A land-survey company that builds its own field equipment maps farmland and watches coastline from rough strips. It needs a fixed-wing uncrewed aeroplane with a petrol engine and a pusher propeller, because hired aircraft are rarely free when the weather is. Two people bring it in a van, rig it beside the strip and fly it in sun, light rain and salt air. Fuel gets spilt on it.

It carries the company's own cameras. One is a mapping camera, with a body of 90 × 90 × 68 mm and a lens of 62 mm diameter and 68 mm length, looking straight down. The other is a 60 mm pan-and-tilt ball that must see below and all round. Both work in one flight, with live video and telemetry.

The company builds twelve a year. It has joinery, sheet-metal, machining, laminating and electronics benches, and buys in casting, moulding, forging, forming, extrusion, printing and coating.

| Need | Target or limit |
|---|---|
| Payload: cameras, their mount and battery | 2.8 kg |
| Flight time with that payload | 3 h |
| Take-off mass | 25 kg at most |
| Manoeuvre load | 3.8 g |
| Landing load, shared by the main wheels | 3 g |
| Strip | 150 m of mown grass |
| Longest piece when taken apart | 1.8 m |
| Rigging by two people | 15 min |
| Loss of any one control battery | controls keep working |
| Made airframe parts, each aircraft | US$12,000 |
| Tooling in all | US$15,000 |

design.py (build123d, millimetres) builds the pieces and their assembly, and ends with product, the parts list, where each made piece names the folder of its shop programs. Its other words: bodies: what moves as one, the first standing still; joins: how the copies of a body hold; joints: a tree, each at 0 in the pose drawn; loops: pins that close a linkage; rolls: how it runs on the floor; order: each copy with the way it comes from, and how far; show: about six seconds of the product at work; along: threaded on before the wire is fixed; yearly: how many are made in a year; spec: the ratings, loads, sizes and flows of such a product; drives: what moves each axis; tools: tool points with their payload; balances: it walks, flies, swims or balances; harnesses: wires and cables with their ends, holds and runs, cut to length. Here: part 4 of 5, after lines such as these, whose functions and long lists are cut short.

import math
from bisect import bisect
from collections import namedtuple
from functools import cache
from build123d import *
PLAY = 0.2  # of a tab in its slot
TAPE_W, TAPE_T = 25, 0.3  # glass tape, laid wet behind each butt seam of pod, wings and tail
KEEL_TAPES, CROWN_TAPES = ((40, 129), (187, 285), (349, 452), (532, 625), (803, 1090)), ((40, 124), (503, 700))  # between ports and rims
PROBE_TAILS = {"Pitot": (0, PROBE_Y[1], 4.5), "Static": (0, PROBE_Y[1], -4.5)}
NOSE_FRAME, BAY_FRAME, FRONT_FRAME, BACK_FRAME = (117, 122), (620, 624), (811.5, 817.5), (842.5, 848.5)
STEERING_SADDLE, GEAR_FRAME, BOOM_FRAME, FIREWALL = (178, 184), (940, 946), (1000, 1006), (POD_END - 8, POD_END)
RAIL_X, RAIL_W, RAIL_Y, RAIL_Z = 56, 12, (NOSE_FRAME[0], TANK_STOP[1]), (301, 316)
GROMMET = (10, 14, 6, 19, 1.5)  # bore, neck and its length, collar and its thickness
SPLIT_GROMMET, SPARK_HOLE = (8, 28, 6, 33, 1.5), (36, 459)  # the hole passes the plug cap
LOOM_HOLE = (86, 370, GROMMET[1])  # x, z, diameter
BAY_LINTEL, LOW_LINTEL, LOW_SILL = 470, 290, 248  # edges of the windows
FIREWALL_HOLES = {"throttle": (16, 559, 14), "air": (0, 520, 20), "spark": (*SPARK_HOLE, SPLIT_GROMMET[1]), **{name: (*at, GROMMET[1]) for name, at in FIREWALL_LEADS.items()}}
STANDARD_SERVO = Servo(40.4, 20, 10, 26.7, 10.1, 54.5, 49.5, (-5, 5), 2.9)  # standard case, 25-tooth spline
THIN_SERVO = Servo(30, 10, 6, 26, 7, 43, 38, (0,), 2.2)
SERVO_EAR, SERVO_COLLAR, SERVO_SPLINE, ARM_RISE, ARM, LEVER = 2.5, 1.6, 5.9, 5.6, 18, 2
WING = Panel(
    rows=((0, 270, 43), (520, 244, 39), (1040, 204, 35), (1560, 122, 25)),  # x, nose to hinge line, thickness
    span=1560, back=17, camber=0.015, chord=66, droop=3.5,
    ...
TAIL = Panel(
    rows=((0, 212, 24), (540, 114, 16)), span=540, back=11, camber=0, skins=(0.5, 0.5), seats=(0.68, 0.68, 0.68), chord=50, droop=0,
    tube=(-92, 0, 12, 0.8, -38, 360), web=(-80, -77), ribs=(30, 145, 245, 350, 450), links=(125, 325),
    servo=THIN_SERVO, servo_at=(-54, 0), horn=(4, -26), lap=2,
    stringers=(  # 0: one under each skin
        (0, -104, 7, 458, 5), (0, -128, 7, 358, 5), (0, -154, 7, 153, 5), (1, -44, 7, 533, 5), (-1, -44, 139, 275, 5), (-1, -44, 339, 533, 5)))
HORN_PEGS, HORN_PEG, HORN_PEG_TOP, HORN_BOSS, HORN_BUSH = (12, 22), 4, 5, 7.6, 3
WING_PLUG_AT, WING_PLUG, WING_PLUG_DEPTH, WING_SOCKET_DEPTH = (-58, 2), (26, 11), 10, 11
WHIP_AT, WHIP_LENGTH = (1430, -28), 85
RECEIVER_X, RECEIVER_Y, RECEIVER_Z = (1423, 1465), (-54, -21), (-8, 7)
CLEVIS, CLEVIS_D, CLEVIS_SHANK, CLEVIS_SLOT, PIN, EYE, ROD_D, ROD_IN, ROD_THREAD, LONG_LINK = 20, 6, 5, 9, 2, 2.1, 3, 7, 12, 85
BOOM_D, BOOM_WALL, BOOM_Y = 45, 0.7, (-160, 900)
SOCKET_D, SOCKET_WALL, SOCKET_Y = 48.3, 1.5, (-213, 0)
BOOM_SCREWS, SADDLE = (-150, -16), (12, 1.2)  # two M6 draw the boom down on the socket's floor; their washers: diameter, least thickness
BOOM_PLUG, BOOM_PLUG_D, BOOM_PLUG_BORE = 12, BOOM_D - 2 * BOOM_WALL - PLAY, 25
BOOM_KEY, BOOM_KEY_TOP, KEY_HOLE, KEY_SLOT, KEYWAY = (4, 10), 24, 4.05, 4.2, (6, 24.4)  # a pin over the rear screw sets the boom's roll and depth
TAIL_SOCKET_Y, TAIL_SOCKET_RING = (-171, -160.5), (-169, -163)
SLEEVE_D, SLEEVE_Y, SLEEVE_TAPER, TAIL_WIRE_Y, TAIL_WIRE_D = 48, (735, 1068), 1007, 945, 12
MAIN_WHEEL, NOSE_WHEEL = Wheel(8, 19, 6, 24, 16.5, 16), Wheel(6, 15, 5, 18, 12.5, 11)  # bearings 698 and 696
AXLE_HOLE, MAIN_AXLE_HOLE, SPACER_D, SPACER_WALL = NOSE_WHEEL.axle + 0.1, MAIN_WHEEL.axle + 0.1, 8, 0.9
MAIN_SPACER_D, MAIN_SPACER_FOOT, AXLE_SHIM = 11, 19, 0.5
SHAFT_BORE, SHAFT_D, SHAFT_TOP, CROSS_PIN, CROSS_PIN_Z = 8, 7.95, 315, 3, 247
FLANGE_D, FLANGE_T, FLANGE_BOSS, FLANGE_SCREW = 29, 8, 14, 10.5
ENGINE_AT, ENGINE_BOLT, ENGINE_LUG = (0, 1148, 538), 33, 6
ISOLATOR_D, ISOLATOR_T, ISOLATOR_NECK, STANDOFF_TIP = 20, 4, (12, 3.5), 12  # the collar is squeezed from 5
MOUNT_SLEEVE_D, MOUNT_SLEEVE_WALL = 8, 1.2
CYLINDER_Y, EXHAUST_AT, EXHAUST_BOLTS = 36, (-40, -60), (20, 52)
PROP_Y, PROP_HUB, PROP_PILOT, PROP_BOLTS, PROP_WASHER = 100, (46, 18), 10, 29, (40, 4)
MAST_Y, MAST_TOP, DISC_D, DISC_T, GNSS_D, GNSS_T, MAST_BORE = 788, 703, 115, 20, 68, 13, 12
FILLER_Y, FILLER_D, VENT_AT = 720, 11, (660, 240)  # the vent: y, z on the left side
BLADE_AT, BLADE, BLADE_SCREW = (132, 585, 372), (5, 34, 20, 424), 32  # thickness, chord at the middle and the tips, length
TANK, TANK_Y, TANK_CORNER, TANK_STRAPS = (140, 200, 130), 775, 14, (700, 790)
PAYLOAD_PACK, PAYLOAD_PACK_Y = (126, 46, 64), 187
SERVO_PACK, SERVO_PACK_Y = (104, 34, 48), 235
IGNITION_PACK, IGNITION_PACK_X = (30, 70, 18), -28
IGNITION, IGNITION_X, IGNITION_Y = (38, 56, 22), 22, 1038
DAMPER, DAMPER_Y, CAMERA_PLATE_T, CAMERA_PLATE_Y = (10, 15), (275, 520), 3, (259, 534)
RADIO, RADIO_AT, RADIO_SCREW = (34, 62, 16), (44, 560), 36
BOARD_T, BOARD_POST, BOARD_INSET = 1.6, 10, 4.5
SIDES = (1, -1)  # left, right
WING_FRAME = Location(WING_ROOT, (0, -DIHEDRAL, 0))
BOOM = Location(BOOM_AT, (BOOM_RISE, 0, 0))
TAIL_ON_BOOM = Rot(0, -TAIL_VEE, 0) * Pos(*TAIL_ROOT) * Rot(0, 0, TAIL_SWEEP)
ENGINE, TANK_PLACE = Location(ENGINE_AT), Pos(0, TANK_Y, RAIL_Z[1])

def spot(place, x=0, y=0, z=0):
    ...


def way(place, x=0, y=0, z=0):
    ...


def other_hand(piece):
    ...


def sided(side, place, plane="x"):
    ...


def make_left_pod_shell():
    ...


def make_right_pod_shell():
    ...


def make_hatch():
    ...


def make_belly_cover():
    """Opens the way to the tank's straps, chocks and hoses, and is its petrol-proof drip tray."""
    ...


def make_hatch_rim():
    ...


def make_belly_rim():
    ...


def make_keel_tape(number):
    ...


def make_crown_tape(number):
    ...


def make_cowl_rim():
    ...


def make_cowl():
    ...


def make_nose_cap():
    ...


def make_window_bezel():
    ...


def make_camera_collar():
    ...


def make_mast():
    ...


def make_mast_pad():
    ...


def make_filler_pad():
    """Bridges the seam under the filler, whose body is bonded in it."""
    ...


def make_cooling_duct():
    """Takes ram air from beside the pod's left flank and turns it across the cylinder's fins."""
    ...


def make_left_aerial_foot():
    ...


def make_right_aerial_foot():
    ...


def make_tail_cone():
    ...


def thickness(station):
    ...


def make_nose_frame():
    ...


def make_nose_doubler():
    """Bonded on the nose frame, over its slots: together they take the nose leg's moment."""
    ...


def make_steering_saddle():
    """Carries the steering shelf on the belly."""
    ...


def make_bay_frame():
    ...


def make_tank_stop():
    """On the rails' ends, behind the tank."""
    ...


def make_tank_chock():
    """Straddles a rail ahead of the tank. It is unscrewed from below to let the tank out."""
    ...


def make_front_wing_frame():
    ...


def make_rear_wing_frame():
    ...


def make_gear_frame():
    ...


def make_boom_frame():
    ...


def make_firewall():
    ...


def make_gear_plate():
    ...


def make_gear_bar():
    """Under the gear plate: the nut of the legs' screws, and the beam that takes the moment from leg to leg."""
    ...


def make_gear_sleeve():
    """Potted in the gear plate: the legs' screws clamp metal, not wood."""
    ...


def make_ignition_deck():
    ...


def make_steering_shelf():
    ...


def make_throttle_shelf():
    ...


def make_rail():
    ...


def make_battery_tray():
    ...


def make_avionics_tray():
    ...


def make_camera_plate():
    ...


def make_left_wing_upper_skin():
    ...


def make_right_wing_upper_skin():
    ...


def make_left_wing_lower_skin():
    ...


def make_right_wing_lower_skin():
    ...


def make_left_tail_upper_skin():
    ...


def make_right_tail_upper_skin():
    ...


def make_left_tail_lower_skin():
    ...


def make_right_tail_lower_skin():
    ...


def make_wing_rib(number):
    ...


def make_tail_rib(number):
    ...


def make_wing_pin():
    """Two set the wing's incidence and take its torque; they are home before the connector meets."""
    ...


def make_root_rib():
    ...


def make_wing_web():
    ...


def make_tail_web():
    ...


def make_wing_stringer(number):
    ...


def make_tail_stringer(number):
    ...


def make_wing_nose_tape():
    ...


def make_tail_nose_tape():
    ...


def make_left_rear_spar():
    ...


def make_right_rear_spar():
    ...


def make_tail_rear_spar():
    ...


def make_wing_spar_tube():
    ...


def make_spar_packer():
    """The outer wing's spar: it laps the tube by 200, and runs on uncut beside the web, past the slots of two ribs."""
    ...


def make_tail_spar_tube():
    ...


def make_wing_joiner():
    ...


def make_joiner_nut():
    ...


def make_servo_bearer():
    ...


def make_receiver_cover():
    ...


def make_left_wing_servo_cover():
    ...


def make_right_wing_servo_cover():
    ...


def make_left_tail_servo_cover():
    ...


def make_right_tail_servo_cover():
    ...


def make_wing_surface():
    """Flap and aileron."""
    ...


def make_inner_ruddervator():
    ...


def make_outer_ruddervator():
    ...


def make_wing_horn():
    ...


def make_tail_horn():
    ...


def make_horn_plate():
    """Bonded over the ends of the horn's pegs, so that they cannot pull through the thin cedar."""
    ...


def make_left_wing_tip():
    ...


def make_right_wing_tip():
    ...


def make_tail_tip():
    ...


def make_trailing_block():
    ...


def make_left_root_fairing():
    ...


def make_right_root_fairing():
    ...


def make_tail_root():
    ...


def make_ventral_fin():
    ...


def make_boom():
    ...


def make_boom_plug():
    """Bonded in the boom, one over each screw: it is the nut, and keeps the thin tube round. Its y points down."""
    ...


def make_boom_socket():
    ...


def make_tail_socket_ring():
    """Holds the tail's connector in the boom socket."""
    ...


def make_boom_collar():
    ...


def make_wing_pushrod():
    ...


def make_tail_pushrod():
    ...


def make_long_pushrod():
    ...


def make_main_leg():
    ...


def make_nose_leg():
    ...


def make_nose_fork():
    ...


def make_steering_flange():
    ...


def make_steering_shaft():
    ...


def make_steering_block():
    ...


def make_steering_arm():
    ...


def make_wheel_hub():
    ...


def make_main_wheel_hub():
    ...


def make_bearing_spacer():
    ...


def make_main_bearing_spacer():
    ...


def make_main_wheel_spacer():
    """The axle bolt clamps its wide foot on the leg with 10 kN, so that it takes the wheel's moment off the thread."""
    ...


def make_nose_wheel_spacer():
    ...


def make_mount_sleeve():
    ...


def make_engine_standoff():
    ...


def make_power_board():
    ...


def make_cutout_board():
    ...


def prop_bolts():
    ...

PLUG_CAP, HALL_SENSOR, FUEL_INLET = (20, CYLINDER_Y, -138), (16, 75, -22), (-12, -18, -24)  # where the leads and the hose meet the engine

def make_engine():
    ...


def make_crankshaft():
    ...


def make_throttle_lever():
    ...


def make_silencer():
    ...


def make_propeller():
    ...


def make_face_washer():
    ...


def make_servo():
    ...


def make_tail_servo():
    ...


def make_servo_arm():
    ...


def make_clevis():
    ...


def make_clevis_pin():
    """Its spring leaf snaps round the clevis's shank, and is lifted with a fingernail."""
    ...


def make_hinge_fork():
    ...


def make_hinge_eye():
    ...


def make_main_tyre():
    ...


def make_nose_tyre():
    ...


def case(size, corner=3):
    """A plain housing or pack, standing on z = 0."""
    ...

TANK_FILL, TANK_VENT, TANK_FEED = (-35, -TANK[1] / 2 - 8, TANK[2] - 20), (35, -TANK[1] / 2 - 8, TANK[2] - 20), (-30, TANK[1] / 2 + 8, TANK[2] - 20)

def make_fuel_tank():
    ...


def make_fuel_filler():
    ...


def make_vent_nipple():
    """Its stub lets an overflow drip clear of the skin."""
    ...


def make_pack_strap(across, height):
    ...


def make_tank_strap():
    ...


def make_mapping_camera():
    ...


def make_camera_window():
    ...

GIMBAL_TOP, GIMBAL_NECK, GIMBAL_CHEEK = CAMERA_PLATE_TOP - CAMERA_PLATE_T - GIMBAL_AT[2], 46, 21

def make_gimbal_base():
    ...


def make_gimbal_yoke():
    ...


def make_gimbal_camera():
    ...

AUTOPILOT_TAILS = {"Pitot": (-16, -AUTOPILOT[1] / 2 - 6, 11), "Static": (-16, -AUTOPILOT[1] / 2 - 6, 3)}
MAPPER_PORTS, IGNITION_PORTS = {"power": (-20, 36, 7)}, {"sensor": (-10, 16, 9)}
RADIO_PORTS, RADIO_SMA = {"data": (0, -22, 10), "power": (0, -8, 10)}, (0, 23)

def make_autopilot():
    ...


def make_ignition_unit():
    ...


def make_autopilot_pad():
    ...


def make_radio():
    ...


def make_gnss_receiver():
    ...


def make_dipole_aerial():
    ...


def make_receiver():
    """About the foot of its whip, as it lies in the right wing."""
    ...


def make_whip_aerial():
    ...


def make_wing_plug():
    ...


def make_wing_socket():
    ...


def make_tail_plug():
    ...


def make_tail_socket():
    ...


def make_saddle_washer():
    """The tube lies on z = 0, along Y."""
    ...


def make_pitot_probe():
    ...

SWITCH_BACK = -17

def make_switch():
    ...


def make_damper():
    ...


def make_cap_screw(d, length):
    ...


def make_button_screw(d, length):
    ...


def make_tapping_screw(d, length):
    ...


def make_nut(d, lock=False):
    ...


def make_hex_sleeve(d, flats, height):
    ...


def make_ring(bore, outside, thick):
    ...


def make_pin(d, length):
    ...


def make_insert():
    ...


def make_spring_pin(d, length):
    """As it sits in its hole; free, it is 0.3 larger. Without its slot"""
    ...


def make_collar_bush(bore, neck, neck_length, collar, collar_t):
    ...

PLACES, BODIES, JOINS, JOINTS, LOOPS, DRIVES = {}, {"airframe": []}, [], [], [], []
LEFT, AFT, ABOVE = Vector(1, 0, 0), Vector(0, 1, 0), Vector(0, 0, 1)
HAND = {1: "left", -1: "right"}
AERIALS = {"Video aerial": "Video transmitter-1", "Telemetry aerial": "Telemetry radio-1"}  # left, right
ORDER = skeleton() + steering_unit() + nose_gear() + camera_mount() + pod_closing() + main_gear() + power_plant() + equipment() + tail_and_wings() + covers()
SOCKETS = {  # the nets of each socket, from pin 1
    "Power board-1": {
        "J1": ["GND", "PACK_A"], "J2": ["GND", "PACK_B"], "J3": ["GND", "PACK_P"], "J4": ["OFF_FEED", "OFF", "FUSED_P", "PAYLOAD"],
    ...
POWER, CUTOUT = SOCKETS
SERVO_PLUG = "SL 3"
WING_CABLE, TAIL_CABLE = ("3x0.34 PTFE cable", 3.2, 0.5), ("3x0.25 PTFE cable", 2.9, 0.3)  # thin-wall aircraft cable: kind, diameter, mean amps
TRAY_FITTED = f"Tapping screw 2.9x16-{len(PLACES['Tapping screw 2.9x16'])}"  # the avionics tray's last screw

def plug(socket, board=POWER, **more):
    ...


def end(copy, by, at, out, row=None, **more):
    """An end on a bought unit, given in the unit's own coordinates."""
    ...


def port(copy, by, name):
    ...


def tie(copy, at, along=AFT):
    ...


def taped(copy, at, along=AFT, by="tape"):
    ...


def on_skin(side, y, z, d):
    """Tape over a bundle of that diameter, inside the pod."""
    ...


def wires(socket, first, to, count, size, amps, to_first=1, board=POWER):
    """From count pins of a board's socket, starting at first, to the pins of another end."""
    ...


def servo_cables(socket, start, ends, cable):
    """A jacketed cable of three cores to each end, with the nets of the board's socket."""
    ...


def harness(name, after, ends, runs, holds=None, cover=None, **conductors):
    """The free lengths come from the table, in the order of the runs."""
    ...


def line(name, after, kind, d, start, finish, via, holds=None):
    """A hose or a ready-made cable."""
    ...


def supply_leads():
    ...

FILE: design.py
def avionics_leads():
    tray = "Lock nut M3-4"
    harness("Pulse lead", tray, {"J5": plug("J5"), "pilot": port("Autopilot-1", "JST PH 14", "servos")}, [["J5", (-4, 483, 366), "pilot"]],
            wires=wires("J5", 1, "pilot", 14, "AWG26", 0.1))
    harness("Autopilot supply", tray, {"J6": plug("J6"), "pilot": port("Autopilot-1", "JST GH 6", "power")}, [["J6", (18, 490, 372), "pilot"]],
            wires=wires("J6", 1, "pilot", 6, "AWG26", 0.5))
    serial = (("+5V", 1, 1, "red", 0.4), ("TX>RX", 2, 3, "white", 0.01), ("RX>TX", 3, 2, "yellow", 0.01), ("GND", 6, 6, "black", 0.4))
    compass = (("SCL", 4, 4, "green", 0.01), ("SDA", 5, 5, "blue", 0.01))
    cores = lambda rows: [[net, f"pilot.{a}", f"unit.{b}", f"AWG28 {colour}", amps] for net, a, b, colour, amps in rows]
    harness("Telemetry lead", tray, {"pilot": port("Autopilot-1", "JST GH 6", "radio"), "unit": port("Telemetry radio-1", "JST GH 6", "data")},
            [["pilot", (-28, 545, 358), "unit"]], cover="twisted", wires=cores(serial))
    harness("GNSS lead", "GNSS receiver-1", {"pilot": port("Autopilot-1", "JST GH 6", "gnss"), "unit": end("GNSS receiver-1", "lead", (0, 0, 0), -ABOVE, AFT)},
            [["pilot", (0, 590, 435), "frame", (18, FILLER_Y, 462), (4, MAST_Y - 10, 490), (0, MAST_Y, 530), "unit"]],
            {"frame": taped("Bay frame-1", (0, sum(BAY_FRAME) / 2, BAY_LINTEL - 1.5), by="glue")}, "twisted", wires=cores(serial + compass))
    gimbal = end("Gimbal base-1", "JST PA 7", (0, 0, GIMBAL_TOP), ABOVE, LEFT)
    data = (("VIDEO", "picture.1", "yellow"), ("VIDEO_GND", "picture.2", "black"), ("TX>RX", "pilot.2", "white"), ("RX>TX", "pilot.1", "green"), ("GND", "pilot.3", "black"))
    harness("Payload", TRAY_FITTED,
            {"J13": plug("J13"), "gimbal": gimbal, "camera": port("Mapping camera-1", "JST PA 3", "power"), "pilot": port("Autopilot-1", "JST GH 3", "gimbal"),
             "sender": port("Video transmitter-1", "JST PA 2", "power"), "picture": port("Video transmitter-1", "JST GH 2", "data")},
            [["J13", (-46, 410, 385), (-30, 365, 392), "camera"], ["J13", (-34, 430, 385), (-16, 475, 392), "fork"], ["gimbal", (2, 492, 340), (7, 490, 375), "fork"],
             ["fork", (38, 528, 372), "picture"], ["fork", (40, 542, 380), "sender"], ["fork", (20, 545, 380), "pilot"]], {"fork": {"at": (18, 505, 390), "along": (0.6, 0.8, 0)}}, "twisted",
            wires=wires("J13", 1, "gimbal", 2, "AWG24", 0.6) + wires("J13", 3, "sender", 2, "AWG24", 0.4) + wires("J13", 5, "camera", 3, "AWG24", 0.8)
            + [[net, f"gimbal.{k}", to, f"AWG28 {colour}", 0.02] for k, (net, to, colour) in enumerate(data, 3)])
    for side, (aerial, radio) in zip(SIDES, AERIALS.items()):
        line(f"{HAND[side].capitalize()} aerial lead", f"{aerial}-1", "coax RG316", 2.5, end(radio, "SMA", (*RADIO_SMA, RADIO[2] + 2), ABOVE),
             end(f"{aerial}-1", "lead", (0, 0, 0), -ABOVE), [(side * 66, BLADE_AT[1], BLADE_AT[2] + 4)])


def pod_looms():
    servo = STANDARD_SERVO
    harness("Steering", TRAY_FITTED, {"J11": plug("J11"), "servo": end("Servo-1", "lead", (0, -servo.axis, 5 - servo.down), -AFT, LEFT)},
            [["servo", (25, 262, 246), (72, 290, 270), "skin", (75, 390, 372), (42, 398, 366), "J11"]], {"skin": on_skin(1, 350, 335, 3.4)}, "twisted",
            wires=wires("J11", 1, "servo", 3, "AWG22", 0.5))
    for k, (side, socket) in enumerate(zip(SIDES, ("J7", "J8")), 1):
        at = lambda x, y, z: (side * x, y, z)
        through = [at(LOOM_HOLE[0] - GROMMET[0] / 2 + 3.7, sum(station) / 2, LOOM_HOLE[1]) for station in (FRONT_FRAME, BACK_FRAME)]
        ends = {socket: plug(socket, keyed="label", fitted_in_place=True), "wing": end(f"Wing socket-{k}", "lead", (0, 0, -WING_SOCKET_DEPTH), -ABOVE, LEFT)}
        holds = {"bay": on_skin(side, 535, 395, 9), "tank": on_skin(side, 700, 380, 9), "frame": taped(f"Grommet-{k}", through[1], by="glue")}
        runs = [[socket, at(40, 468, 385), at(90, 495, 396), "bay", at(90, BAY_FRAME[0], 395), "tank", through[0], "frame", at(76, 878, 388), at(62, 890, 440), at(64, 892, 476), "wing"]]
        loom = {"cables": servo_cables(socket, socket, ["wing"] * (len(SOCKETS[POWER][socket]) // 3), WING_CABLE)}
        if side > 0:
            ends |= {"J12": plug("J12", fitted_in_place=True), "cut-out": plug("J4", CUTOUT), "throttle": end("Servo-2", "lead", (0, servo.length - servo.axis, 5 - servo.down), AFT, LEFT)}
            runs += [["J12", (24, 470, 395), (85, 498, 403), "bay"], ["frame", (70, 884, 385), (52, 905, 425), (20, 930, 490), (0, 985, 521), "throttle"],
                     ["frame", (66, 882, 380), (44, 898, 420), (0, 925, 478), (-13, 952, 482), "cut-out"]]
            loom["cables"] += servo_cables("J12", "J12", ["throttle"], WING_CABLE)
            loom["wires"] = wires("J12", 4, "cut-out", 2, "AWG26", 0.02)
        harness(f"{HAND[side].capitalize()} loom", TRAY_FITTED, ends, runs, holds, **loom)


def wing_leads():
    for k, side in enumerate(SIDES, 1):
        place, hand = sided(side, WING_FRAME), HAND[side].capitalize()
        at = lambda x, behind_web, z=WING.tube[1]: spot(place, side * x, WING.web[1] + behind_web, z)
        rib = lambda *numbers: [at(WING.ribs[n - 1], 13) for n in numbers]
        on_web = lambda x, d, z=WING.tube[1]: taped(f"Wing web-{k}", at(x, d / 2 + PLAY, z), way(place, x=side))
        ends = {name: end(f"Servo-{2 * k + n}", SERVO_PLUG, (0, 0, -STANDARD_SERVO.down), -ABOVE, AFT) for n, name in enumerate(("flap", "aileron"), 1)}
        holds = {"root": on_web(98, 6.7), "flap bay": on_web(250, 6.7, 13), "flap arm": on_web(360, 5.5, 13), "third rib": on_web(492, 5.5), "middle": on_web(690, 5.5), "aileron bay": on_web(940, 5.5)}
        runs = [["plug", "root", *rib(1), "flap bay", "flap"], ["flap bay", "flap arm", *rib(2), "third rib", *rib(3), "middle", *rib(4), "aileron bay", *rib(5), "aileron"]]
        if side < 0:
            ends["receiver"] = end("Control receiver-1", SERVO_PLUG, (WHIP_AT[0] - RECEIVER_X[0], -18, -5), LEFT, AFT)
            holds |= {"aileron arm": on_web(WING.links[1], 3.4, 5), "tip": on_web(1280, 3.4)}
            runs.append(["aileron bay", *rib(5), at(1080, 4, 5), "aileron arm", *rib(6), "tip", at(WING.ribs[-1], 40), "receiver"])
        leads = servo_cables(f"J{6 + k}", "plug", list(ends), WING_CABLE)
        ends["plug"] = end(f"Wing plug-{k}", "lead", (0, 0, WING_PLUG_DEPTH), ABOVE, LEFT)
        harness(f"{hand} wing", f"@{HAND[side]} aileron servo", ends, runs, holds, cables=leads)


def tail_leads():
    """In two lengths, which part at the boom's front end. The pod's is laid while its frame is open."""
    for k, (side, socket) in enumerate(zip(SIDES, ("J9", "J10")), 1):
        place, hand, open_panel = sided(side, BOOM * TAIL_ON_BOOM), HAND[side].capitalize(), f"@{HAND[side]} outer ruddervator servo"
        at = lambda x, y, z: (side * x, y, z)
        in_panel = lambda x, y, z=0: spot(place, side * x, y, z)
        in_boom = lambda x, y, z: spot(BOOM, side * x, y, z)
        ends = {socket: plug(socket, keyed="label", fitted_in_place=True, after=TRAY_FITTED), "tail": end("Tail socket-1", "lead", at(6, TAIL_SOCKET_Y[0], 0), -AFT, ABOVE)}
        holds = {"tray": taped(f"Rail-{k}", at(RAIL_X, 565, RAIL_Z[0] - 2.7)), "tank": taped(f"Rail-{k}", at(RAIL_X, sum(TANK_STRAPS) / 2, RAIL_Z[0] - 2.7)),
                 "gear": taped("Gear frame-1", at(14, sum(GEAR_FRAME) / 2, LOW_SILL + 2.7), by="glue")}
        run = [socket, at(58, 446, 362), at(78, 470, 335), at(74, 520, 300), "tray", at(46, BAY_FRAME[0], 282), "tank", at(46, FRONT_FRAME[0], 281), at(40, BACK_FRAME[1], 272), "gear", in_boom(6, SOCKET_Y[0], 3), "tail"]
        harness(f"{hand} tail loom", "@boom socket", ends, [run], holds, cables=servo_cables(socket, socket, ["tail"] * 2, TAIL_CABLE))
        ends = {name: end(f"Tail servo-{2 * k - 2 + n}", SERVO_PLUG, (0, 0, -THIN_SERVO.down), -ABOVE, AFT, after=open_panel) for n, name in enumerate(("inner", "outer"), 1)}
        leads = servo_cables(socket, "plug", list(ends), TAIL_CABLE)
        ends["plug"] = end("Tail plug-1", "solder", at(6, BOOM_SCREWS[0] + BOOM_PLUG / 2, 0), AFT, ABOVE)
        holds = {"web": taped(f"Tail web-{k}", in_panel(TAIL.links[0] - 5, TAIL.web[1] + 1.8, 4.5), way(place, x=side)) | {"after": open_panel},
                 "fork": {"at": in_panel(20, -62), "along": way(place, x=side)}}
        runs = [["plug", in_boom(5, BOOM_SCREWS[1], -5), in_boom(7, 100, -16), in_boom(7, 800, -16), in_boom(5, BOOM_Y[1], -2), in_boom(5, TAIL_WIRE_Y - 22, 0), in_panel(-36, -57), "fork", "inner"],
                ["fork", in_panel(TAIL.ribs[0], -65), in_panel(90, -73, 4), "web", in_panel(TAIL.ribs[1], -68), in_panel(TAIL.ribs[2], -58), "outer"]]
        harness(f"{hand} tail", "@right tail panel", ends, runs, holds, cables=leads)


def engine_leads():
    hole = lambda name: (FIREWALL_HOLES[name][0], sum(FIREWALL) / 2, FIREWALL_HOLES[name][1])
    leads = lambda socket, to: wires(socket, 1, to, 2, "AWG22 silicone", 0.5, board=CUTOUT)
    ends = {socket: plug(socket, CUTOUT) for socket in ("J1", "J2", "J3")}
    ends |= {"pack": end("Ignition battery-1", "lead", (0, -28, IGNITION_PACK[2]), ABOVE, LEFT), "unit": end("Ignition unit-1", "lead", (0, -22, IGNITION[2]), ABOVE, LEFT),
             "switch": end("Ignition switch-1", "lead", (0, 0, SWITCH_BACK), -ABOVE, AFT)}
    harness("Ignition supply", "Switch nut-2", ends, [["J1", (-27, 990, 492), "pack"], ["J2", (22, 945, 484), (45, 920, 450), "switch"], ["J3", (24, 994, 484), "unit"]],
            cover="twisted", wires=leads("J1", "pack") + leads("J2", "switch") + leads("J3", "unit"))
    line("Spark lead", "Propeller-1", "screened ignition cable", 5, end("Ignition unit-1", "lead", (13, IGNITION[1] / 2, 17), AFT), end("Engine-1", "screw", PLUG_CAP, LEFT),
         [hole("spark"), (50, 1132, 440), (66, 1160, 408)])
    line("Hall lead", "Propeller-1", "3x0.14 sensor cable", 3, end("Ignition unit-1", "JST PH 3", (*IGNITION_PORTS["sensor"][:2], IGNITION[2]), ABOVE, LEFT), end("Engine-1", "lead", HALL_SENSOR, LEFT),
         [hole("sensor"), "mount", (44, 1170, 502), (48, 1205, 512)], {"mount": tie("Engine standoff-2", spot(ENGINE, ENGINE_BOLT, -11, -ENGINE_BOLT - STANDOFF_TIP / 2 - 2.7))})
    hose = ("petrol-proof PU hose 5x3", 5)
    line("Fuel feed", "Propeller-1", *hose, end("Fuel tank-1", "fitting", TANK_FEED, AFT), end("Engine-1", "fitting", FUEL_INLET, -ABOVE),
         [(-45, 925, 460), "skin", (-20, 1068, 488), hole("fuel")], {"skin": on_skin(-1, 1000, 478, 5)})
    line("Fuel fill", "Fuel filler-1", *hose, end("Fuel tank-1", "fitting", TANK_FILL, -AFT), end("Fuel filler-1", "fitting", (0, 0, -22), -ABOVE), [(-35, 644, 444), (-25, 675, 462), (-6, 712, 465)])
    line("Tank vent", "Vent nipple-1", *hose, end("Fuel tank-1", "fitting", TANK_VENT, -AFT), end("Vent nipple-1", "fitting", (0, 0, -12), -ABOVE), [(42, 640, 400), "rail"],
         {"rail": taped("Rail-1", (RAIL_X + RAIL_W / 2 + 2.8, BAY_FRAME[1] + 12, sum(RAIL_Z) / 2), ABOVE)})


def air_lines():
    """Pushed on the probe before the left shell closes the nose."""
    for name, drop in zip(PROBE_TAILS, (0, 9)):
        line(f"{name} hose", "@nose", "silicone hose 5x3", 5, end("Pitot probe-1", "fitting", PROBE_TAILS[name], AFT), end("Autopilot-1", "fitting", AUTOPILOT_TAILS[name], -AFT, after=TRAY_FITTED),
             [(-25, NOSE_FRAME[0], 354 - drop), (-70, 160, 354 - drop), "front", "back", (-70, 482, 334 - drop), (-32, 484, 336 - drop)],
             {"front": on_skin(-1, 240, 350 - drop, 5), "back": on_skin(-1, 420, 329 - drop, 5)})


for lay in (supply_leads, avionics_leads, pod_looms, wing_leads, tail_leads, engine_leads, air_lines):
    lay()


def copies(piece, shape):
    return [place * shape for place in PLACES[piece]]


if __name__ == "__main__":
    assembly = Compound(children=[
        *copies("Left pod shell", make_left_pod_shell()),  # Left pod shell
        *copies("Right pod shell", make_right_pod_shell()),  # Right pod shell
        *copies("Hatch", make_hatch()),  # Hatch
        *copies("Cowl", make_cowl()),  # Cowl
        *copies("Hatch rim", make_hatch_rim()),  # Hatch rim
        *copies("Cowl rim", make_cowl_rim()),  # Cowl rim
        *copies("Belly cover", make_belly_cover()),  # Belly cover
        *copies("Belly rim", make_belly_rim()),  # Belly rim
        *copies("Nose cap", make_nose_cap()),  # Nose cap
        *copies("Camera collar", make_camera_collar()),  # Camera collar
        *copies("Window bezel", make_window_bezel()),  # Window bezel
        *copies("Tail cone", make_tail_cone()),  # Tail cone
        *copies("Cooling duct", make_cooling_duct()),  # Cooling duct
        *copies("Left root fairing", make_left_root_fairing()),  # Left root fairing
        *copies("Right root fairing", make_right_root_fairing()),  # Right root fairing
        *copies("Mast", make_mast()),  # Mast
        *copies("Mast pad", make_mast_pad()),  # Mast pad
        *copies("Filler pad", make_filler_pad()),  # Filler pad
        *copies("Left aerial foot", make_left_aerial_foot()),  # Left aerial foot
        *copies("Right aerial foot", make_right_aerial_foot()),  # Right aerial foot
        *copies("Pitot probe", make_pitot_probe()),  # Pitot probe
        *copies("Nose frame", make_nose_frame()),  # Nose frame
        *copies("Nose doubler", make_nose_doubler()),  # Nose doubler
        *copies("Bay frame", make_bay_frame()),  # Bay frame
        *copies("Front wing frame", make_front_wing_frame()),  # Front wing frame
        *copies("Rear wing frame", make_rear_wing_frame()),  # Rear wing frame
        *copies("Gear frame", make_gear_frame()),  # Gear frame
        *copies("Boom frame", make_boom_frame()),  # Boom frame
        *copies("Firewall", make_firewall()),  # Firewall
        *copies("Gear plate", make_gear_plate()),  # Gear plate
        *copies("Ignition deck", make_ignition_deck()),  # Ignition deck
        *copies("Steering shelf", make_steering_shelf()),  # Steering shelf
        *copies("Steering saddle", make_steering_saddle()),  # Steering saddle
        *copies("Throttle shelf", make_throttle_shelf()),  # Throttle shelf
        *copies("Battery tray", make_battery_tray()),  # Battery tray
        *copies("Avionics tray", make_avionics_tray()),  # Avionics tray
        *copies("Rail", make_rail()),  # Rail
        *copies("Tank stop", make_tank_stop()),  # Tank stop
        *copies("Tank chock", make_tank_chock()),  # Tank chock
        *copies("Camera plate", make_camera_plate()),  # Camera plate
        *copies("Wing joiner", make_wing_joiner()),  # Wing joiner
        *copies("Joiner nut", make_joiner_nut()),  # Joiner nut
        *copies("Left wing upper skin", make_left_wing_upper_skin()),  # Left wing upper skin
        *copies("Left wing lower skin", make_left_wing_lower_skin()),  # Left wing lower skin
        *copies("Right wing upper skin", make_right_wing_upper_skin()),  # Right wing upper skin
        *copies("Right wing lower skin", make_right_wing_lower_skin()),  # Right wing lower skin
        *copies("Left tail upper skin", make_left_tail_upper_skin()),  # Left tail upper skin
        *copies("Left tail lower skin", make_left_tail_lower_skin()),  # Left tail lower skin
        *copies("Right tail upper skin", make_right_tail_upper_skin()),  # Right tail upper skin
        *copies("Right tail lower skin", make_right_tail_lower_skin()),  # Right tail lower skin
        *copies("Wing spar tube", make_wing_spar_tube()),  # Wing spar tube
        *copies("Wing web", make_wing_web()),  # Wing web
        *copies("Left rear spar", make_left_rear_spar()),  # Left rear spar
        *copies("Right rear spar", make_right_rear_spar()),  # Right rear spar
        *copies("Root rib", make_root_rib()),  # Root rib
        *copies("Wing pin", make_wing_pin()),  # Wing pin
        *copies("Wing rib 1", make_wing_rib(1)),  # Wing rib 1
        *copies("Wing rib 2", make_wing_rib(2)),  # Wing rib 2
        *copies("Wing rib 3", make_wing_rib(3)),  # Wing rib 3
        *copies("Wing rib 4", make_wing_rib(4)),  # Wing rib 4
        *copies("Wing rib 5", make_wing_rib(5)),  # Wing rib 5
        *copies("Wing rib 6", make_wing_rib(6)),  # Wing rib 6
        *copies("Wing rib 7", make_wing_rib(7)),  # Wing rib 7
        *copies("Wing stringer 1", make_wing_stringer(1)),  # Wing stringer 1
        *copies("Wing stringer 2", make_wing_stringer(2)),  # Wing stringer 2
        *copies("Wing stringer 3", make_wing_stringer(3)),  # Wing stringer 3
        *copies("Wing stringer 4", make_wing_stringer(4)),  # Wing stringer 4
        *copies("Wing stringer 5", make_wing_stringer(5)),  # Wing stringer 5
        *copies("Wing stringer 6", make_wing_stringer(6)),  # Wing stringer 6
        *copies("Wing stringer 7", make_wing_stringer(7)),  # Wing stringer 7
        *copies("Wing stringer 8", make_wing_stringer(8)),  # Wing stringer 8
        *copies("Wing stringer 9", make_wing_stringer(9)),  # Wing stringer 9
        *copies("Left wing tip", make_left_wing_tip()),  # Left wing tip
        *copies("Right wing tip", make_right_wing_tip()),  # Right wing tip
        *copies("Trailing block", make_trailing_block()),  # Trailing block
        *copies("Flap", make_wing_surface()),  # Flap
        *copies("Aileron", make_wing_surface()),  # Aileron
        *copies("Spar packer", make_spar_packer()),  # Spar packer
        *copies("Servo bearer", make_servo_bearer()),  # Servo bearer
        *copies("Receiver cover", make_receiver_cover()),  # Receiver cover
        *copies("Left wing servo cover", make_left_wing_servo_cover()),  # Left wing servo cover
        *copies("Right wing servo cover", make_right_wing_servo_cover()),  # Right wing servo cover
        *copies("Left tail servo cover", make_left_tail_servo_cover()),  # Left tail servo cover
        *copies("Right tail servo cover", make_right_tail_servo_cover()),  # Right tail servo cover
        *copies("Wing horn", make_wing_horn()),  # Wing horn
        *copies("Tail horn", make_tail_horn()),  # Tail horn
        *copies("Horn plate", make_horn_plate()),  # Horn plate
        *copies("Wing pushrod", make_wing_pushrod()),  # Wing pushrod
        *copies("Tail pushrod", make_tail_pushrod()),  # Tail pushrod
        *copies("Long pushrod", make_long_pushrod()),  # Long pushrod
        *copies("Boom", make_boom()),  # Boom
        *copies("Boom plug", make_boom_plug()),  # Boom plug
        *copies("Boom socket", make_boom_socket()),  # Boom socket
        *copies("Tail socket ring", make_tail_socket_ring()),  # Tail socket ring
        *copies("Boom collar", make_boom_collar()),  # Boom collar
        *copies("Tail root", make_tail_root()),  # Tail root
        *copies("Ventral fin", make_ventral_fin()),  # Ventral fin
        *copies("Tail spar tube", make_tail_spar_tube()),  # Tail spar tube
        *copies("Tail web", make_tail_web()),  # Tail web
        *copies("Tail rear spar", make_tail_rear_spar()),  # Tail rear spar
        *copies("Tail rib 1", make_tail_rib(1)),  # Tail rib 1
        *copies("Tail rib 2", make_tail_rib(2)),  # Tail rib 2
        *copies("Tail rib 3", make_tail_rib(3)),  # Tail rib 3
        *copies("Tail rib 4", make_tail_rib(4)),  # Tail rib 4
        *copies("Tail rib 5", make_tail_rib(5)),  # Tail rib 5
        *copies("Tail stringer 1", make_tail_stringer(1)),  # Tail stringer 1
        *copies("Tail stringer 2", make_tail_stringer(2)),  # Tail stringer 2
        *copies("Tail stringer 3", make_tail_stringer(3)),  # Tail stringer 3
        *copies("Tail stringer 4", make_tail_stringer(4)),  # Tail stringer 4
        *copies("Tail stringer 5", make_tail_stringer(5)),  # Tail stringer 5
        *copies("Tail stringer 6", make_tail_stringer(6)),  # Tail stringer 6
        *copies("Tail tip", make_tail_tip()),  # Tail tip
        *copies("Inner ruddervator", make_inner_ruddervator()),  # Inner ruddervator
        *copies("Outer ruddervator", make_outer_ruddervator()),  # Outer ruddervator
        *copies("Main leg", make_main_leg()),  # Main leg
        *copies("Gear bar", make_gear_bar()),  # Gear bar
        *copies("Gear sleeve", make_gear_sleeve()),  # Gear sleeve
        *copies("Nose leg", make_nose_leg()),  # Nose leg
        *copies("Nose fork", make_nose_fork()),  # Nose fork
        *copies("Steering flange", make_steering_flange()),  # Steering flange
        *copies("Steering shaft", make_steering_shaft()),  # Steering shaft
        *copies("Steering block", make_steering_block()),  # Steering block
        *copies("Steering arm", make_steering_arm()),  # Steering arm
        *copies("Wheel hub", make_wheel_hub()),  # Wheel hub
        *copies("Main wheel hub", make_main_wheel_hub()),  # Main wheel hub
        *copies("Bearing spacer", make_bearing_spacer()),  # Bearing spacer
        *copies("Main bearing spacer", make_main_bearing_spacer()),  # Main bearing spacer
        *copies("Main wheel spacer", make_main_wheel_spacer()),  # Main wheel spacer
        *copies("Nose wheel spacer", make_nose_wheel_spacer()),  # Nose wheel spacer
        *copies("Mount sleeve", make_mount_sleeve()),  # Mount sleeve
        *copies("Engine standoff", make_engine_standoff()),  # Engine standoff
        *copies("Power board", make_power_board()),  # Power board
        *copies("Ignition cut-out board", make_cutout_board()),  # Ignition cut-out board
        *copies("Engine", make_engine()),  # Engine
        *copies("Crankshaft", make_crankshaft()),  # Crankshaft
        *copies("Throttle lever", make_throttle_lever()),  # Throttle lever
        *copies("Silencer", make_silencer()),  # Silencer
        *copies("Propeller", make_propeller()),  # Propeller
        *copies("Propeller washer", make_face_washer()),  # Propeller washer
        *copies("Engine isolator", make_collar_bush(MOUNT_SLEEVE_D, *ISOLATOR_NECK, ISOLATOR_D, ISOLATOR_T)),  # Engine isolator
        *copies("Ignition unit", make_ignition_unit()),  # Ignition unit
        *copies("Fuel tank", make_fuel_tank()),  # Fuel tank
        *copies("Fuel filler", make_fuel_filler()),  # Fuel filler
        *copies("Vent nipple", make_vent_nipple()),  # Vent nipple
        *copies("Servo", make_servo()),  # Servo
        *copies("Servo arm", make_servo_arm()),  # Servo arm
        *copies("Tail servo", make_tail_servo()),  # Tail servo
        *copies("Tail servo arm", make_servo_arm()),  # Tail servo arm
        *copies("Clevis", make_clevis()),  # Clevis
        *copies("Hinge fork", make_hinge_fork()),  # Hinge fork
        *copies("Hinge eye", make_hinge_eye()),  # Hinge eye
        *copies("Main tyre", make_main_tyre()),  # Main tyre
        *copies("Nose tyre", make_nose_tyre()),  # Nose tyre
        *copies("Wheel bearing outer ring", make_ring(9.3, NOSE_WHEEL.bearing, NOSE_WHEEL.width)),  # Wheel bearing outer ring
        *copies("Wheel bearing inner ring", make_ring(NOSE_WHEEL.axle, 8.9, NOSE_WHEEL.width)),  # Wheel bearing inner ring
        *copies("Main bearing outer ring", make_ring(11.9, MAIN_WHEEL.bearing, MAIN_WHEEL.width)),  # Main bearing outer ring
        *copies("Main bearing inner ring", make_ring(MAIN_WHEEL.axle, 11.5, MAIN_WHEEL.width)),  # Main bearing inner ring
        *copies("Gimbal base", make_gimbal_base()),  # Gimbal base
        *copies("Gimbal yoke", make_gimbal_yoke()),  # Gimbal yoke
        *copies("Gimbal camera", make_gimbal_camera()),  # Gimbal camera
        *copies("Mapping camera", make_mapping_camera()),  # Mapping camera
        *copies("Camera window", make_camera_window()),  # Camera window
        *copies("Camera damper", make_damper()),  # Camera damper
        *copies("Autopilot", make_autopilot()),  # Autopilot
        *copies("Autopilot pad", make_autopilot_pad()),  # Autopilot pad
        *copies("Telemetry radio", make_radio()),  # Telemetry radio
        *copies("Video transmitter", make_radio()),  # Video transmitter
        *copies("GNSS receiver", make_gnss_receiver()),  # GNSS receiver
        *copies("Video aerial", make_dipole_aerial()),  # Video aerial
        *copies("Telemetry aerial", make_dipole_aerial()),  # Telemetry aerial
        *copies("Control receiver", make_receiver()),  # Control receiver
        *copies("Whip aerial", make_whip_aerial()),  # Whip aerial
        *copies("Wing plug", make_wing_plug()),  # Wing plug
        *copies("Wing socket", make_wing_socket()),  # Wing socket
        *copies("Tail plug", make_tail_plug()),  # Tail plug
        *copies("Tail socket", make_tail_socket()),  # Tail socket
        *copies("Payload battery", case(PAYLOAD_PACK)),  # Payload battery
        *copies("Servo battery", case(SERVO_PACK)),  # Servo battery
        *copies("Ignition battery", case(IGNITION_PACK)),  # Ignition battery
        *copies("Main switch", make_switch()),  # Main switch
        *copies("Ignition switch", make_switch()),  # Ignition switch
        *copies("Switch nut", make_hex_sleeve(6, 8, 1.6)),  # Switch nut
        *copies("Tank strap", make_tank_strap()),  # Tank strap
        *copies("Payload battery strap", make_pack_strap(*PAYLOAD_PACK[1:])),  # Payload battery strap
        *copies("Servo battery strap", make_pack_strap(SERVO_PACK[1], 2 * SERVO_PACK[2])),  # Servo battery strap
        *copies("Ignition strap", make_pack_strap(*IGNITION[::2])),  # Ignition strap
        *copies("Ignition battery strap", make_pack_strap(*IGNITION_PACK[::2])),  # Ignition battery strap
        *copies("Keel tape 1", make_keel_tape(1)),  # Keel tape 1
        *copies("Keel tape 2", make_keel_tape(2)),  # Keel tape 2
        *copies("Keel tape 3", make_keel_tape(3)),  # Keel tape 3
        *copies("Keel tape 4", make_keel_tape(4)),  # Keel tape 4
        *copies("Keel tape 5", make_keel_tape(5)),  # Keel tape 5
        *copies("Crown tape 1", make_crown_tape(1)),  # Crown tape 1
        *copies("Crown tape 2", make_crown_tape(2)),  # Crown tape 2
        *copies("Left wing nose tape", make_wing_nose_tape()),  # Left wing nose tape
        *copies("Right wing nose tape", other_hand(make_wing_nose_tape())),  # Right wing nose tape
        *copies("Tail nose tape", make_tail_nose_tape()),  # Tail nose tape
        *copies("Clevis pin", make_clevis_pin()),  # Clevis pin
        *copies("Steering pin", make_spring_pin(CROSS_PIN, FLANGE_BOSS)),  # Steering pin

        *copies("Horn bush", make_ring(EYE, HORN_BUSH, LEVER)),  # Horn bush
        *copies("Grommet", make_collar_bush(*GROMMET)),  # Grommet
        *copies("Split grommet", make_collar_bush(*SPLIT_GROMMET)),  # Split grommet
        *copies("Board standoff", make_hex_sleeve(3, 5.5, BOARD_POST)),  # Board standoff
        *copies("Large washer M5", make_ring(5.3, 20, 1.2)),  # Large washer M5
        *copies("Threaded insert", make_insert()),  # Threaded insert
        *copies("Washer M4", make_ring(4.3, 9, 0.8)),  # Washer M4
        *copies("Saddle washer", make_saddle_washer()),  # Saddle washer
        *copies("Boom key", make_pin(*BOOM_KEY)),  # Boom key
        *copies("Wing bolt, nylon patch", make_button_screw(6, 20)),  # Wing bolt, nylon patch
        *copies("Boom screw, nylon patch", make_button_screw(6, 12)),  # Boom screw, nylon patch
        *copies("Main axle bolt", make_cap_screw(8, 55)),  # Main axle bolt
        *copies("Axle shim", make_ring(MAIN_AXLE_HOLE, MAIN_SPACER_D, AXLE_SHIM)),  # Axle shim
        *copies("Nose axle bolt", make_button_screw(6, 60)),  # Nose axle bolt
        *copies("Button screw M3x12", make_button_screw(3, 12)),  # Button screw M3x12
        *copies("Button screw M3x20, nylon patch", make_button_screw(3, 20)),  # Button screw M3x20, nylon patch
        *copies("Button screw M3x6, nylon patch", make_button_screw(3, 6)),  # Button screw M3x6, nylon patch
        *copies("Button screw M3x8, thread lock", make_button_screw(3, 8)),  # Button screw M3x8, thread lock
        *copies("Button screw M4x12, thread lock", make_button_screw(4, 12)),  # Button screw M4x12, thread lock
        *copies("Cap screw M3x16, thread lock", make_cap_screw(3, 16)),  # Cap screw M3x16, thread lock
        *copies("Cap screw M4x12, thread lock", make_cap_screw(4, 12)),  # Cap screw M4x12, thread lock
        *copies("Cap screw M4x45", make_cap_screw(4, 45)),  # Cap screw M4x45
        *copies("Cap screw M5x30, thread lock", make_cap_screw(5, 30)),  # Cap screw M5x30, thread lock
        *copies("Cap screw M5x50", make_cap_screw(5, 50)),  # Cap screw M5x50
        *copies("Cap screw M5x55, thread lock", make_cap_screw(5, 55)),  # Cap screw M5x55, thread lock
        *copies("Cap screw M5x75", make_cap_screw(5, 75)),  # Cap screw M5x75
        *copies("Cap screw M6x25, thread lock", make_cap_screw(6, 25)),  # Cap screw M6x25, thread lock
        *copies("Lock nut M3", make_nut(3, lock=True)),  # Lock nut M3
        *copies("Lock nut M4", make_nut(4, lock=True)),  # Lock nut M4
        *copies("Lock nut M5", make_nut(5, lock=True)),  # Lock nut M5
        *copies("Lock nut M6", make_nut(6, lock=True)),  # Lock nut M6
        *copies("Lock nut M8", make_nut(8, lock=True)),  # Lock nut M8
        *copies("Nut M3", make_nut(3)),  # Nut M3
        *copies("Tapping screw 2.2x9.5", make_tapping_screw(2.2, 9.5)),  # Tapping screw 2.2x9.5
        *copies("Tapping screw 2.9x13", make_tapping_screw(2.9, 13)),  # Tapping screw 2.9x13
        *copies("Tapping screw 2.9x16", make_tapping_screw(2.9, 16)),  # Tapping screw 2.9x16
        *copies("Tapping screw 2.9x25", make_tapping_screw(2.9, 25)),  # Tapping screw 2.9x25
        *copies("Tapping screw 2.9x9.5", make_tapping_screw(2.9, 9.5)),  # Tapping screw 2.9x9.5
    ])


ORANGE, BLACK, GREY, BLUE, NYLON = "#fb3a24 paint", "black plastic", "dark grey paint", "#2a55b0 plastic", "light grey plastic"
BRIGHT, STEEL, PLY, RUBBER = "aluminium", "stainless steel", "plywood", "black rubber"
ENGINE_NAME = "air-cooled single-cylinder two-stroke petrol aero engine 55 cc, 3.5 kW at 8000 rpm, rear carburettor, Hall sensor"
SERVO_NAME = "coreless digital servo, standard case 40 x 20 x 37, 180 deg, 2 N m, 480 deg/s, 7.4 V, potentiometer"
TAIL_SERVO_NAME = "thin wing servo 10 mm, digital, 120 deg, 1.05 N m, 480 deg/s, 7.4 V, potentiometer"
GIMBAL_NAME = "pan and tilt camera gimbal 60 mm, servo motors with encoders, slip ring, 10 to 18 V, 8 W"


def made(folder, material, finish):
    return {"folder": folder, "material": material, "finish": finish}


def unit(name, material, finish, grams, threads=()):
    return {"bought": name, "material": material, "finish": finish, "grams": grams, **({"threads": threads} if threads else {})}


def tape(length):
    return unit(f"glass-fibre tape {TAPE_W} wide, wet with epoxy resin, {length} long", "fabric", "white plastic", round(0.011 * length, 1))


def tapped(d, start, run, pitch=None, male=False):
    return {"male": male, "d": d, "pitch": pitch or {3: 0.5, 4: 0.7, 5: 0.8, 6: 1}[d], "from": start, "to": Vector(start) + run}


def tail_move(pitch, yaw):
    return {f"{HAND[side]} {half} ruddervator": pitch + side * yaw for side in SIDES for half in ("inner", "outer")}


TAKE_OFF_RUN = 700
LIMIT_LIFT, LIFT_AT = 265, 690  # of one wing at 3.8 g, less its own weight
OUTER_LIFT, OUTER_LIFT_AT = 73, 1245  # its share outboard of the spar tube
TAIL_LIFT, TAIL_LIFT_AT = 63, 260  # of one panel, stalled at 32 m/s
LANDING = 295  # on each main wheel: 20 kg at 3 g
SWITCH_THREAD = tapped(6, (0, 0, -1), (0, 0, 7), 0.75, True)

product = {
    "name": "Fixed-wing pusher UAV, surveillance and mapping aircraft",
    "yearly": 12,
    "pieces": {
        "Left pod shell": made("left_pod_shell", "ASA", ORANGE),
        "Right pod shell": made("right_pod_shell", "ASA", ORANGE),
        "Hatch": made("hatch", "PA12", ORANGE),
        "Cowl": made("cowl", "PA12", ORANGE),
        "Hatch rim": made("hatch_rim", "PA12", ORANGE),
        "Cowl rim": made("cowl_rim", "PA12", NYLON),
        "Belly cover": made("belly_cover", "PA12", ORANGE),
        "Belly rim": made("belly_rim", "PA12", NYLON),
        "Nose cap": made("nose_cap", "PA12", ORANGE),
        "Camera collar": made("camera_collar", "PA12", ORANGE),
        "Window bezel": made("window_bezel", "PA12", ORANGE),
        "Tail cone": made("tail_cone", "PA12", ORANGE),
        "Cooling duct": made("cooling_duct", "PA12", ORANGE),
        "Left root fairing": made("left_root_fairing", "PA12", ORANGE),
        "Right root fairing": made("right_root_fairing", "PA12", ORANGE),
        "Mast": made("mast", "PA12", "#c4c2cf paint"),
        "Mast pad": made("mast_pad", "PA12", NYLON),
        "Filler pad": made("filler_pad", "PA12", NYLON),
        "Left aerial foot": made("left_aerial_foot", "PA12", BLACK),
        "Right aerial foot": made("right_aerial_foot", "PA12", BLACK),
        "Pitot probe": unit("pitot-static probe 4 mm, two barbed nipples for 3 mm hose", "stainless steel", STEEL, 9),
        "Nose frame": made("nose_frame", "plywood", PLY),
        "Nose doubler": made("nose_doubler", "plywood", PLY),
        "Bay frame": made("bay_frame", "plywood", PLY),
        "Front wing frame": made("front_wing_frame", "plywood", PLY),
        "Rear wing frame": made("rear_wing_frame", "plywood", PLY),
        "Gear frame": made("gear_frame", "plywood", PLY),
        "Boom frame": made("boom_frame", "plywood", PLY),
        "Firewall": made("firewall", "plywood", PLY),
        "Gear plate": made("gear_plate", "plywood", PLY),
        "Ignition deck": made("ignition_deck", "plywood", PLY),
        "Steering shelf": made("steering_shelf", "plywood", PLY),
        "Steering saddle": made("steering_saddle", "plywood", PLY),
        "Throttle shelf": made("throttle_shelf", "plywood", PLY),
        "Battery tray": made("battery_tray", "plywood", PLY),
        "Avionics tray": made("avionics_tray", "plywood", PLY),
        "Rail": made("rail", "spruce", "spruce"),
        "Tank stop": made("tank_stop", "plywood", PLY),
        "Tank chock": made("tank_chock", "PA12", NYLON),
        "Camera plate": made("camera_plate", "aluminium 6061-T6", BRIGHT),
        "Wing joiner": made("wing_joiner", "aluminium 6061-T6", BRIGHT),
        "Joiner nut": made("joiner_nut", "aluminium 6061-T6", BRIGHT),
        "Left wing upper skin": made("left_wing_upper_skin", "ASA", ORANGE),
        "Left wing lower skin": made("left_wing_lower_skin", "ASA", ORANGE),
        "Right wing upper skin": made("right_wing_upper_skin", "ASA", ORANGE),
        "Right wing lower skin": made("right_wing_lower_skin", "ASA", ORANGE),
        "Left tail upper skin": made("left_tail_upper_skin", "ASA", ORANGE),
        "Left tail lower skin": made("left_tail_lower_skin", "ASA", ORANGE),
        "Right tail upper skin": made("right_tail_upper_skin", "ASA", ORANGE),
        "Right tail lower skin": made("right_tail_lower_skin", "ASA", ORANGE),
        "Wing spar tube": made("wing_spar_tube", "aluminium 6061-T6", BRIGHT),
        "Wing web": made("wing_web", "plywood", PLY),
        "Left rear spar": made("left_rear_spar", "spruce", ORANGE),
        "Right rear spar": made("right_rear_spar", "spruce", ORANGE),
        "Root rib": made("root_rib", "plywood", PLY),
        "Wing pin": made("wing_pin", "aluminium 7075-T6", BRIGHT),
        "Wing rib 1": made("wing_rib_1", "plywood", PLY),
        "Wing rib 2": made("wing_rib_2", "plywood", PLY),
        "Wing rib 3": made("wing_rib_3", "plywood", PLY),
        "Wing rib 4": made("wing_rib_4", "plywood", PLY),
        "Wing rib 5": made("wing_rib_5", "plywood", PLY),
        "Wing rib 6": made("wing_rib_6", "plywood", PLY),
        "Wing rib 7": made("wing_rib_7", "plywood", PLY),
        "Wing stringer 1": made("wing_stringer_1", "spruce", "spruce"),
        "Wing stringer 2": made("wing_stringer_2", "spruce", "spruce"),
        "Wing stringer 3": made("wing_stringer_3", "spruce", "spruce"),
        "Wing stringer 4": made("wing_stringer_4", "spruce", "spruce"),
        "Wing stringer 5": made("wing_stringer_5", "spruce", "spruce"),
        "Wing stringer 6": made("wing_stringer_6", "spruce", "spruce"),
        "Wing stringer 7": made("wing_stringer_7", "spruce", "spruce"),
        "Wing stringer 8": made("wing_stringer_8", "spruce", "spruce"),
        "Wing stringer 9": made("wing_stringer_9", "spruce", "spruce"),
        "Left wing tip": made("left_wing_tip", "PA12", ORANGE),
        "Right wing tip": made("right_wing_tip", "PA12", ORANGE),
        "Trailing block": made("trailing_block", "cedar", ORANGE),
        "Flap": made("wing_surface", "cedar", ORANGE),
        "Aileron": made("wing_surface", "cedar", ORANGE),
        "Spar packer": made("spar_packer", "spruce", "spruce"),
        "Servo bearer": made("servo_bearer", "spruce", "spruce"),
        "Receiver cover": made("receiver_cover", "PA12", ORANGE),
        "Left wing servo cover": made("left_wing_servo_cover", "PA12", ORANGE),
        "Right wing servo cover": made("right_wing_servo_cover", "PA12", ORANGE),
        "Left tail servo cover": made("left_tail_servo_cover", "PA12", ORANGE),
        "Right tail servo cover": made("right_tail_servo_cover", "PA12", ORANGE),
        "Wing horn": made("wing_horn", "PA12", BLACK),
        "Tail horn": made("tail_horn", "PA12", BLACK),
        "Horn plate": made("horn_plate", "PA12", BLACK),
        "Wing pushrod": made("wing_pushrod", "stainless steel 304", STEEL),
        "Tail pushrod": made("tail_pushrod", "stainless steel 304", STEEL),
        "Long pushrod": made("long_pushrod", "stainless steel 304", STEEL),
        "Boom": made("boom", "aluminium 6061-T6", ORANGE),
        "Boom plug": made("boom_plug", "aluminium 7075-T6", BRIGHT),
        "Boom socket": made("boom_socket", "aluminium 6061-T6", BRIGHT),
        "Tail socket ring": made("tail_socket_ring", "plywood", PLY),
        "Boom collar": made("boom_collar", "aluminium 6061-T6", BRIGHT),
        "Tail root": made("tail_root", "PA12", ORANGE),
        "Ventral fin": made("ventral_fin", "PA12", ORANGE),
        "Tail spar tube": made("tail_spar_tube", "aluminium 7075-T6", BRIGHT),
        "Tail web": made("tail_web", "plywood", PLY),
        "Tail rear spar": made("tail_rear_spar", "spruce", ORANGE),
        "Tail rib 1": made("tail_rib_1", "plywood", PLY),
        "Tail rib 2": made("tail_rib_2", "plywood", PLY),
        "Tail rib 3": made("tail_rib_3", "plywood", PLY),
        "Tail rib 4": made("tail_rib_4", "plywood", PLY),
        "Tail rib 5": made("tail_rib_5", "plywood", PLY),
        "Tail stringer 1": made("tail_stringer_1", "spruce", "spruce"),
        "Tail stringer 2": made("tail_stringer_2", "spruce", "spruce"),
        "Tail stringer 3": made("tail_stringer_3", "spruce", "spruce"),
        "Tail stringer 4": made("tail_stringer_4", "spruce", "spruce"),
        "Tail stringer 5": made("tail_stringer_5", "spruce", "spruce"),
        "Tail stringer 6": made("tail_stringer_6", "spruce", "spruce"),
        "Tail tip": made("tail_tip", "PA12", ORANGE),
        "Inner ruddervator": made("inner_ruddervator", "cedar", ORANGE),
        "Outer ruddervator": made("outer_ruddervator", "cedar", ORANGE),
        "Main leg": made("main_leg", "aluminium 7075-T6", ORANGE),
        "Gear bar": made("gear_bar", "aluminium 7075-T6", BRIGHT),
        "Gear sleeve": made("gear_sleeve", "aluminium 6061-T6", BRIGHT),
        "Nose leg": made("nose_leg", "stainless spring steel 301", STEEL),
        "Nose fork": made("nose_fork", "aluminium 6061-T6", ORANGE),
        "Steering flange": made("steering_flange", "stainless steel 303", STEEL),
        "Steering shaft": made("steering_shaft", "stainless steel 420", STEEL),
        "Steering block": made("steering_block", "acetal (POM)", "white plastic"),
        "Steering arm": made("steering_arm", "aluminium 6061-T6", BRIGHT),
        "Wheel hub": made("wheel_hub", "aluminium 6061-T6", BRIGHT),
        "Main wheel hub": made("main_wheel_hub", "aluminium 6061-T6", BRIGHT),
        "Bearing spacer": made("bearing_spacer", "stainless steel 304", STEEL),
        "Main bearing spacer": made("main_bearing_spacer", "aluminium 7075-T6", BRIGHT),
        "Main wheel spacer": made("main_wheel_spacer", "aluminium 7075-T6", BRIGHT),
        "Nose wheel spacer": made("nose_wheel_spacer", "stainless steel 304", STEEL),
        "Mount sleeve": made("mount_sleeve", "stainless steel 304", STEEL),
        "Engine standoff": made("engine_standoff", "aluminium 6061-T6", BRIGHT),
        "Power board": made("power_board", "FR4", "green plastic"),
        "Ignition cut-out board": made("cutout_board", "FR4", "green plastic"),
        "Engine": unit(ENGINE_NAME, "aluminium", BRIGHT, 1180, [tapped(5, (EXHAUST_AT[0], y, EXHAUST_AT[1]), (13, 0, 0)) for y in EXHAUST_BOLTS]),
        "Crankshaft": unit(ENGINE_NAME, "steel", BRIGHT, 145, [tapped(5, (x, PROP_Y, z), (0, -11, 0)) for x, z in prop_bolts()]),
        "Throttle lever": unit(ENGINE_NAME, "steel", STEEL, 5),
        "Silencer": unit("side silencer for a 55 cc two-stroke", "aluminium", "#40343a paint", 150),
        "Propeller": unit("two-blade pusher propeller 19 x 14", "PA6-GF30", "#dcd8dc plastic", 135),
        "Propeller washer": unit("propeller face washer, 10 pilot, four M5 on 29", "aluminium", BRIGHT, 12),
        "Engine isolator": unit("isolating bush 8 x 12, collar 20, 55 Shore, petrol-proof", "rubber FKM", RUBBER, 2.4),
        "Ignition unit": unit("capacitor-discharge ignition unit, 6 to 8.4 V, 0.5 A", "aluminium", BRIGHT, 110),
        "Fuel tank": unit("petrol tank 3.4 l with weighted filter pickup, vent riser and fill nipple, barbed with union nuts", "HDPE", "white plastic", 210),
        "Fuel filler": unit("fuel filler valve with cap, for 3 mm hose", "aluminium", "#7a1414 paint", 18),
        "Vent nipple": unit("tank vent nipple for 3 mm hose", "aluminium", BRIGHT, 2),
        "Servo": unit(SERVO_NAME, "PA6-GF30", BLACK, 58),
        "Servo arm": unit(SERVO_NAME, "aluminium", "black paint", 3),
        "Tail servo": unit(TAIL_SERVO_NAME, "aluminium", "black paint", 26),
        "Tail servo arm": unit(TAIL_SERVO_NAME, "aluminium", "black paint", 3),
        "Clevis": unit("clevis M3 for a 2 mm pin", "stainless steel", STEEL, 2, [tapped(3, (0, CLEVIS, 0), (0, CLEVIS_SLOT + 1 - CLEVIS, 0))]),
        "Hinge fork": unit("pinned hinge point 3 mm", "PA6", "white plastic", 0.2),
        "Hinge eye": unit("pinned hinge point 3 mm", "PA6", "white plastic", 0.2),
        "Main tyre": unit("hollow model aircraft tyre 125 x 42", "rubber EPDM", RUBBER, 130),
        "Nose tyre": unit("hollow model aircraft tyre 100 x 34", "rubber EPDM", RUBBER, 75),
        "Wheel bearing outer ring": {"bought": "BEARING 696"},
        "Wheel bearing inner ring": {"bought": "BEARING 696"},
        "Main bearing outer ring": {"bought": "BEARING 698"},
        "Main bearing inner ring": {"bought": "BEARING 698"},
        "Gimbal base": unit(GIMBAL_NAME, "aluminium", GREY, 190),
        "Gimbal yoke": unit(GIMBAL_NAME, "aluminium", GREY, 90),
        "Gimbal camera": unit(GIMBAL_NAME, "aluminium", GREY, 120),
        "Mapping camera": unit("medium-format aerial mapping camera with 35 mm lens, 12 to 30 V, 12 W", "aluminium", "black paint", 1170),
        "Camera window": unit("coated optical glass window 64 x 2", "glass", "clear", 16),
        "Camera damper": unit("rubber buffer mount 10 x 15 M3, two tapped holes", "rubber NR", RUBBER, 3, [tapped(3, (0, 0, 0), (0, 0, 6)), tapped(3, (0, 0, DAMPER[1]), (0, 0, -6))]),
        "Autopilot": unit("autopilot with inertial sensors, barometer, airspeed sensor, pitot and static nipples and failsafe processor, 5 V, 2 W", "PC", BLACK, 70),
        "Autopilot pad": unit("self-adhesive damping foam pad 44 x 82 x 4", "foam", GREY, 3),
        "Telemetry radio": unit("telemetry radio 900 MHz, SMA, 5 V, 2 W", "aluminium", BRIGHT, 55),
        "Video transmitter": unit("video transmitter 1.3 GHz, SMA, 7 to 24 V, 6 W", "aluminium", BRIGHT, 65),
        "GNSS receiver": unit("GNSS receiver with compass, 68 mm puck, 5 V", "PC", "#3a3340 plastic", 48),
        "Video aerial": unit("1.3 GHz aerial, three collinear dipoles in a flat radome 424 mm, 50 ohm", "ASA", "#2e1c1c plastic", 65),
        "Telemetry aerial": unit("900 MHz aerial, two collinear dipoles in a flat radome 424 mm, 50 ohm", "ASA", "#2e1c1c plastic", 65),
        "Control receiver": unit("UHF control receiver, serial output, SMA, 4 to 10 V", "PC", BLACK, 18, [tapped(6, (0, 0, 0), (0, 0, 7), 0.7, True)]),
        "Whip aerial": unit("UHF whip aerial 85 mm, SMA", "TPU", BLACK, 9, [tapped(6, (0, 0, 0), (0, 0, 8), 0.7)]),
        "Wing plug": unit("blind-mate wing plug, 9 pins, 5 A", "PBT-GF30", "green plastic", 5),
        "Wing socket": unit("blind-mate wing socket, 9 pins, 5 A", "PBT-GF30", "green plastic", 5),
        "Tail plug": unit("round blind-mate plug, 12 pins, 5 A, solder cups", "PBT-GF30", "green plastic", 8),
        "Tail socket": unit("round blind-mate socket, 12 floating contacts, 5 A", "PBT-GF30", "green plastic", 7),
        "Payload battery": unit("lithium-ion pack 14.8 V 10 Ah with protection and thermistor", "PVC", BLUE, 860),
        "Servo battery": unit("lithium-polymer pack 7.4 V 8 Ah with protection and thermistor", "PVC", BLUE, 360),
        "Ignition battery": unit("lithium-ion pack 7.4 V 2.2 Ah with protection and thermistor", "PVC", BLUE, 90),
        "Main switch": unit("two-pole changeover toggle switch with locking lever, 10 A 28 V, M6 bush", "stainless steel", STEEL, 9, [SWITCH_THREAD]),
        "Ignition switch": unit("toggle switch 6 A 28 V, M6 bush", "stainless steel", STEEL, 8, [SWITCH_THREAD]),
        "Switch nut": unit("panel nut M6 x 0.75", "stainless steel", STEEL, 0.4, [tapped(6, (0, 0, 0), (0, 0, 1.6), 0.75)]),
        "Tank strap": unit("hook-and-loop strap 20 x 650", "fabric", BLACK, 9),
        "Payload battery strap": unit("hook-and-loop strap 20 x 300", "fabric", BLACK, 4),
        "Servo battery strap": unit("hook-and-loop strap 20 x 350", "fabric", BLACK, 5),
        "Ignition strap": unit("hook-and-loop strap 20 x 200", "fabric", BLACK, 3),
        "Ignition battery strap": unit("hook-and-loop strap 20 x 150", "fabric", BLACK, 2),
        "Keel tape 1": tape(thickness(KEEL_TAPES[0])),
        "Keel tape 2": tape(thickness(KEEL_TAPES[1])),
        "Keel tape 3": tape(thickness(KEEL_TAPES[2])),
        "Keel tape 4": tape(thickness(KEEL_TAPES[3])),
        "Keel tape 5": tape(thickness(KEEL_TAPES[4])),
        "Crown tape 1": tape(thickness(CROWN_TAPES[0])),
        "Crown tape 2": tape(thickness(CROWN_TAPES[1])),
        "Left wing nose tape": tape(WING.span),
        "Right wing nose tape": tape(WING.span),
        "Tail nose tape": tape(TAIL.span),
        "Clevis pin": unit("folding spring pin 2 x 6 for an M3 clevis, stainless", "stainless steel", STEEL, 0.5),
        "Steering pin": unit("slotted spring pin ISO 8752 3 x 14, stainless", "stainless spring steel 301", STEEL, 0.5),
        "Horn bush": unit("brass horn bush 2.1 x 3 x 2", "brass", "brass", 0.06),
        "Grommet": unit("petrol-proof rubber grommet with one collar, 14 x 10, 6 long", "rubber FKM", RUBBER, 1.3),
        "Split grommet": unit("petrol-proof slit rubber grommet with one collar, 28 x 8, 6 long", "rubber FKM", RUBBER, 8),
        "Board standoff": unit("brass board pillar M3 x 10, tapped through", "brass", "brass", 1.7, [tapped(3, (0, 0, 0), (0, 0, BOARD_POST))]),
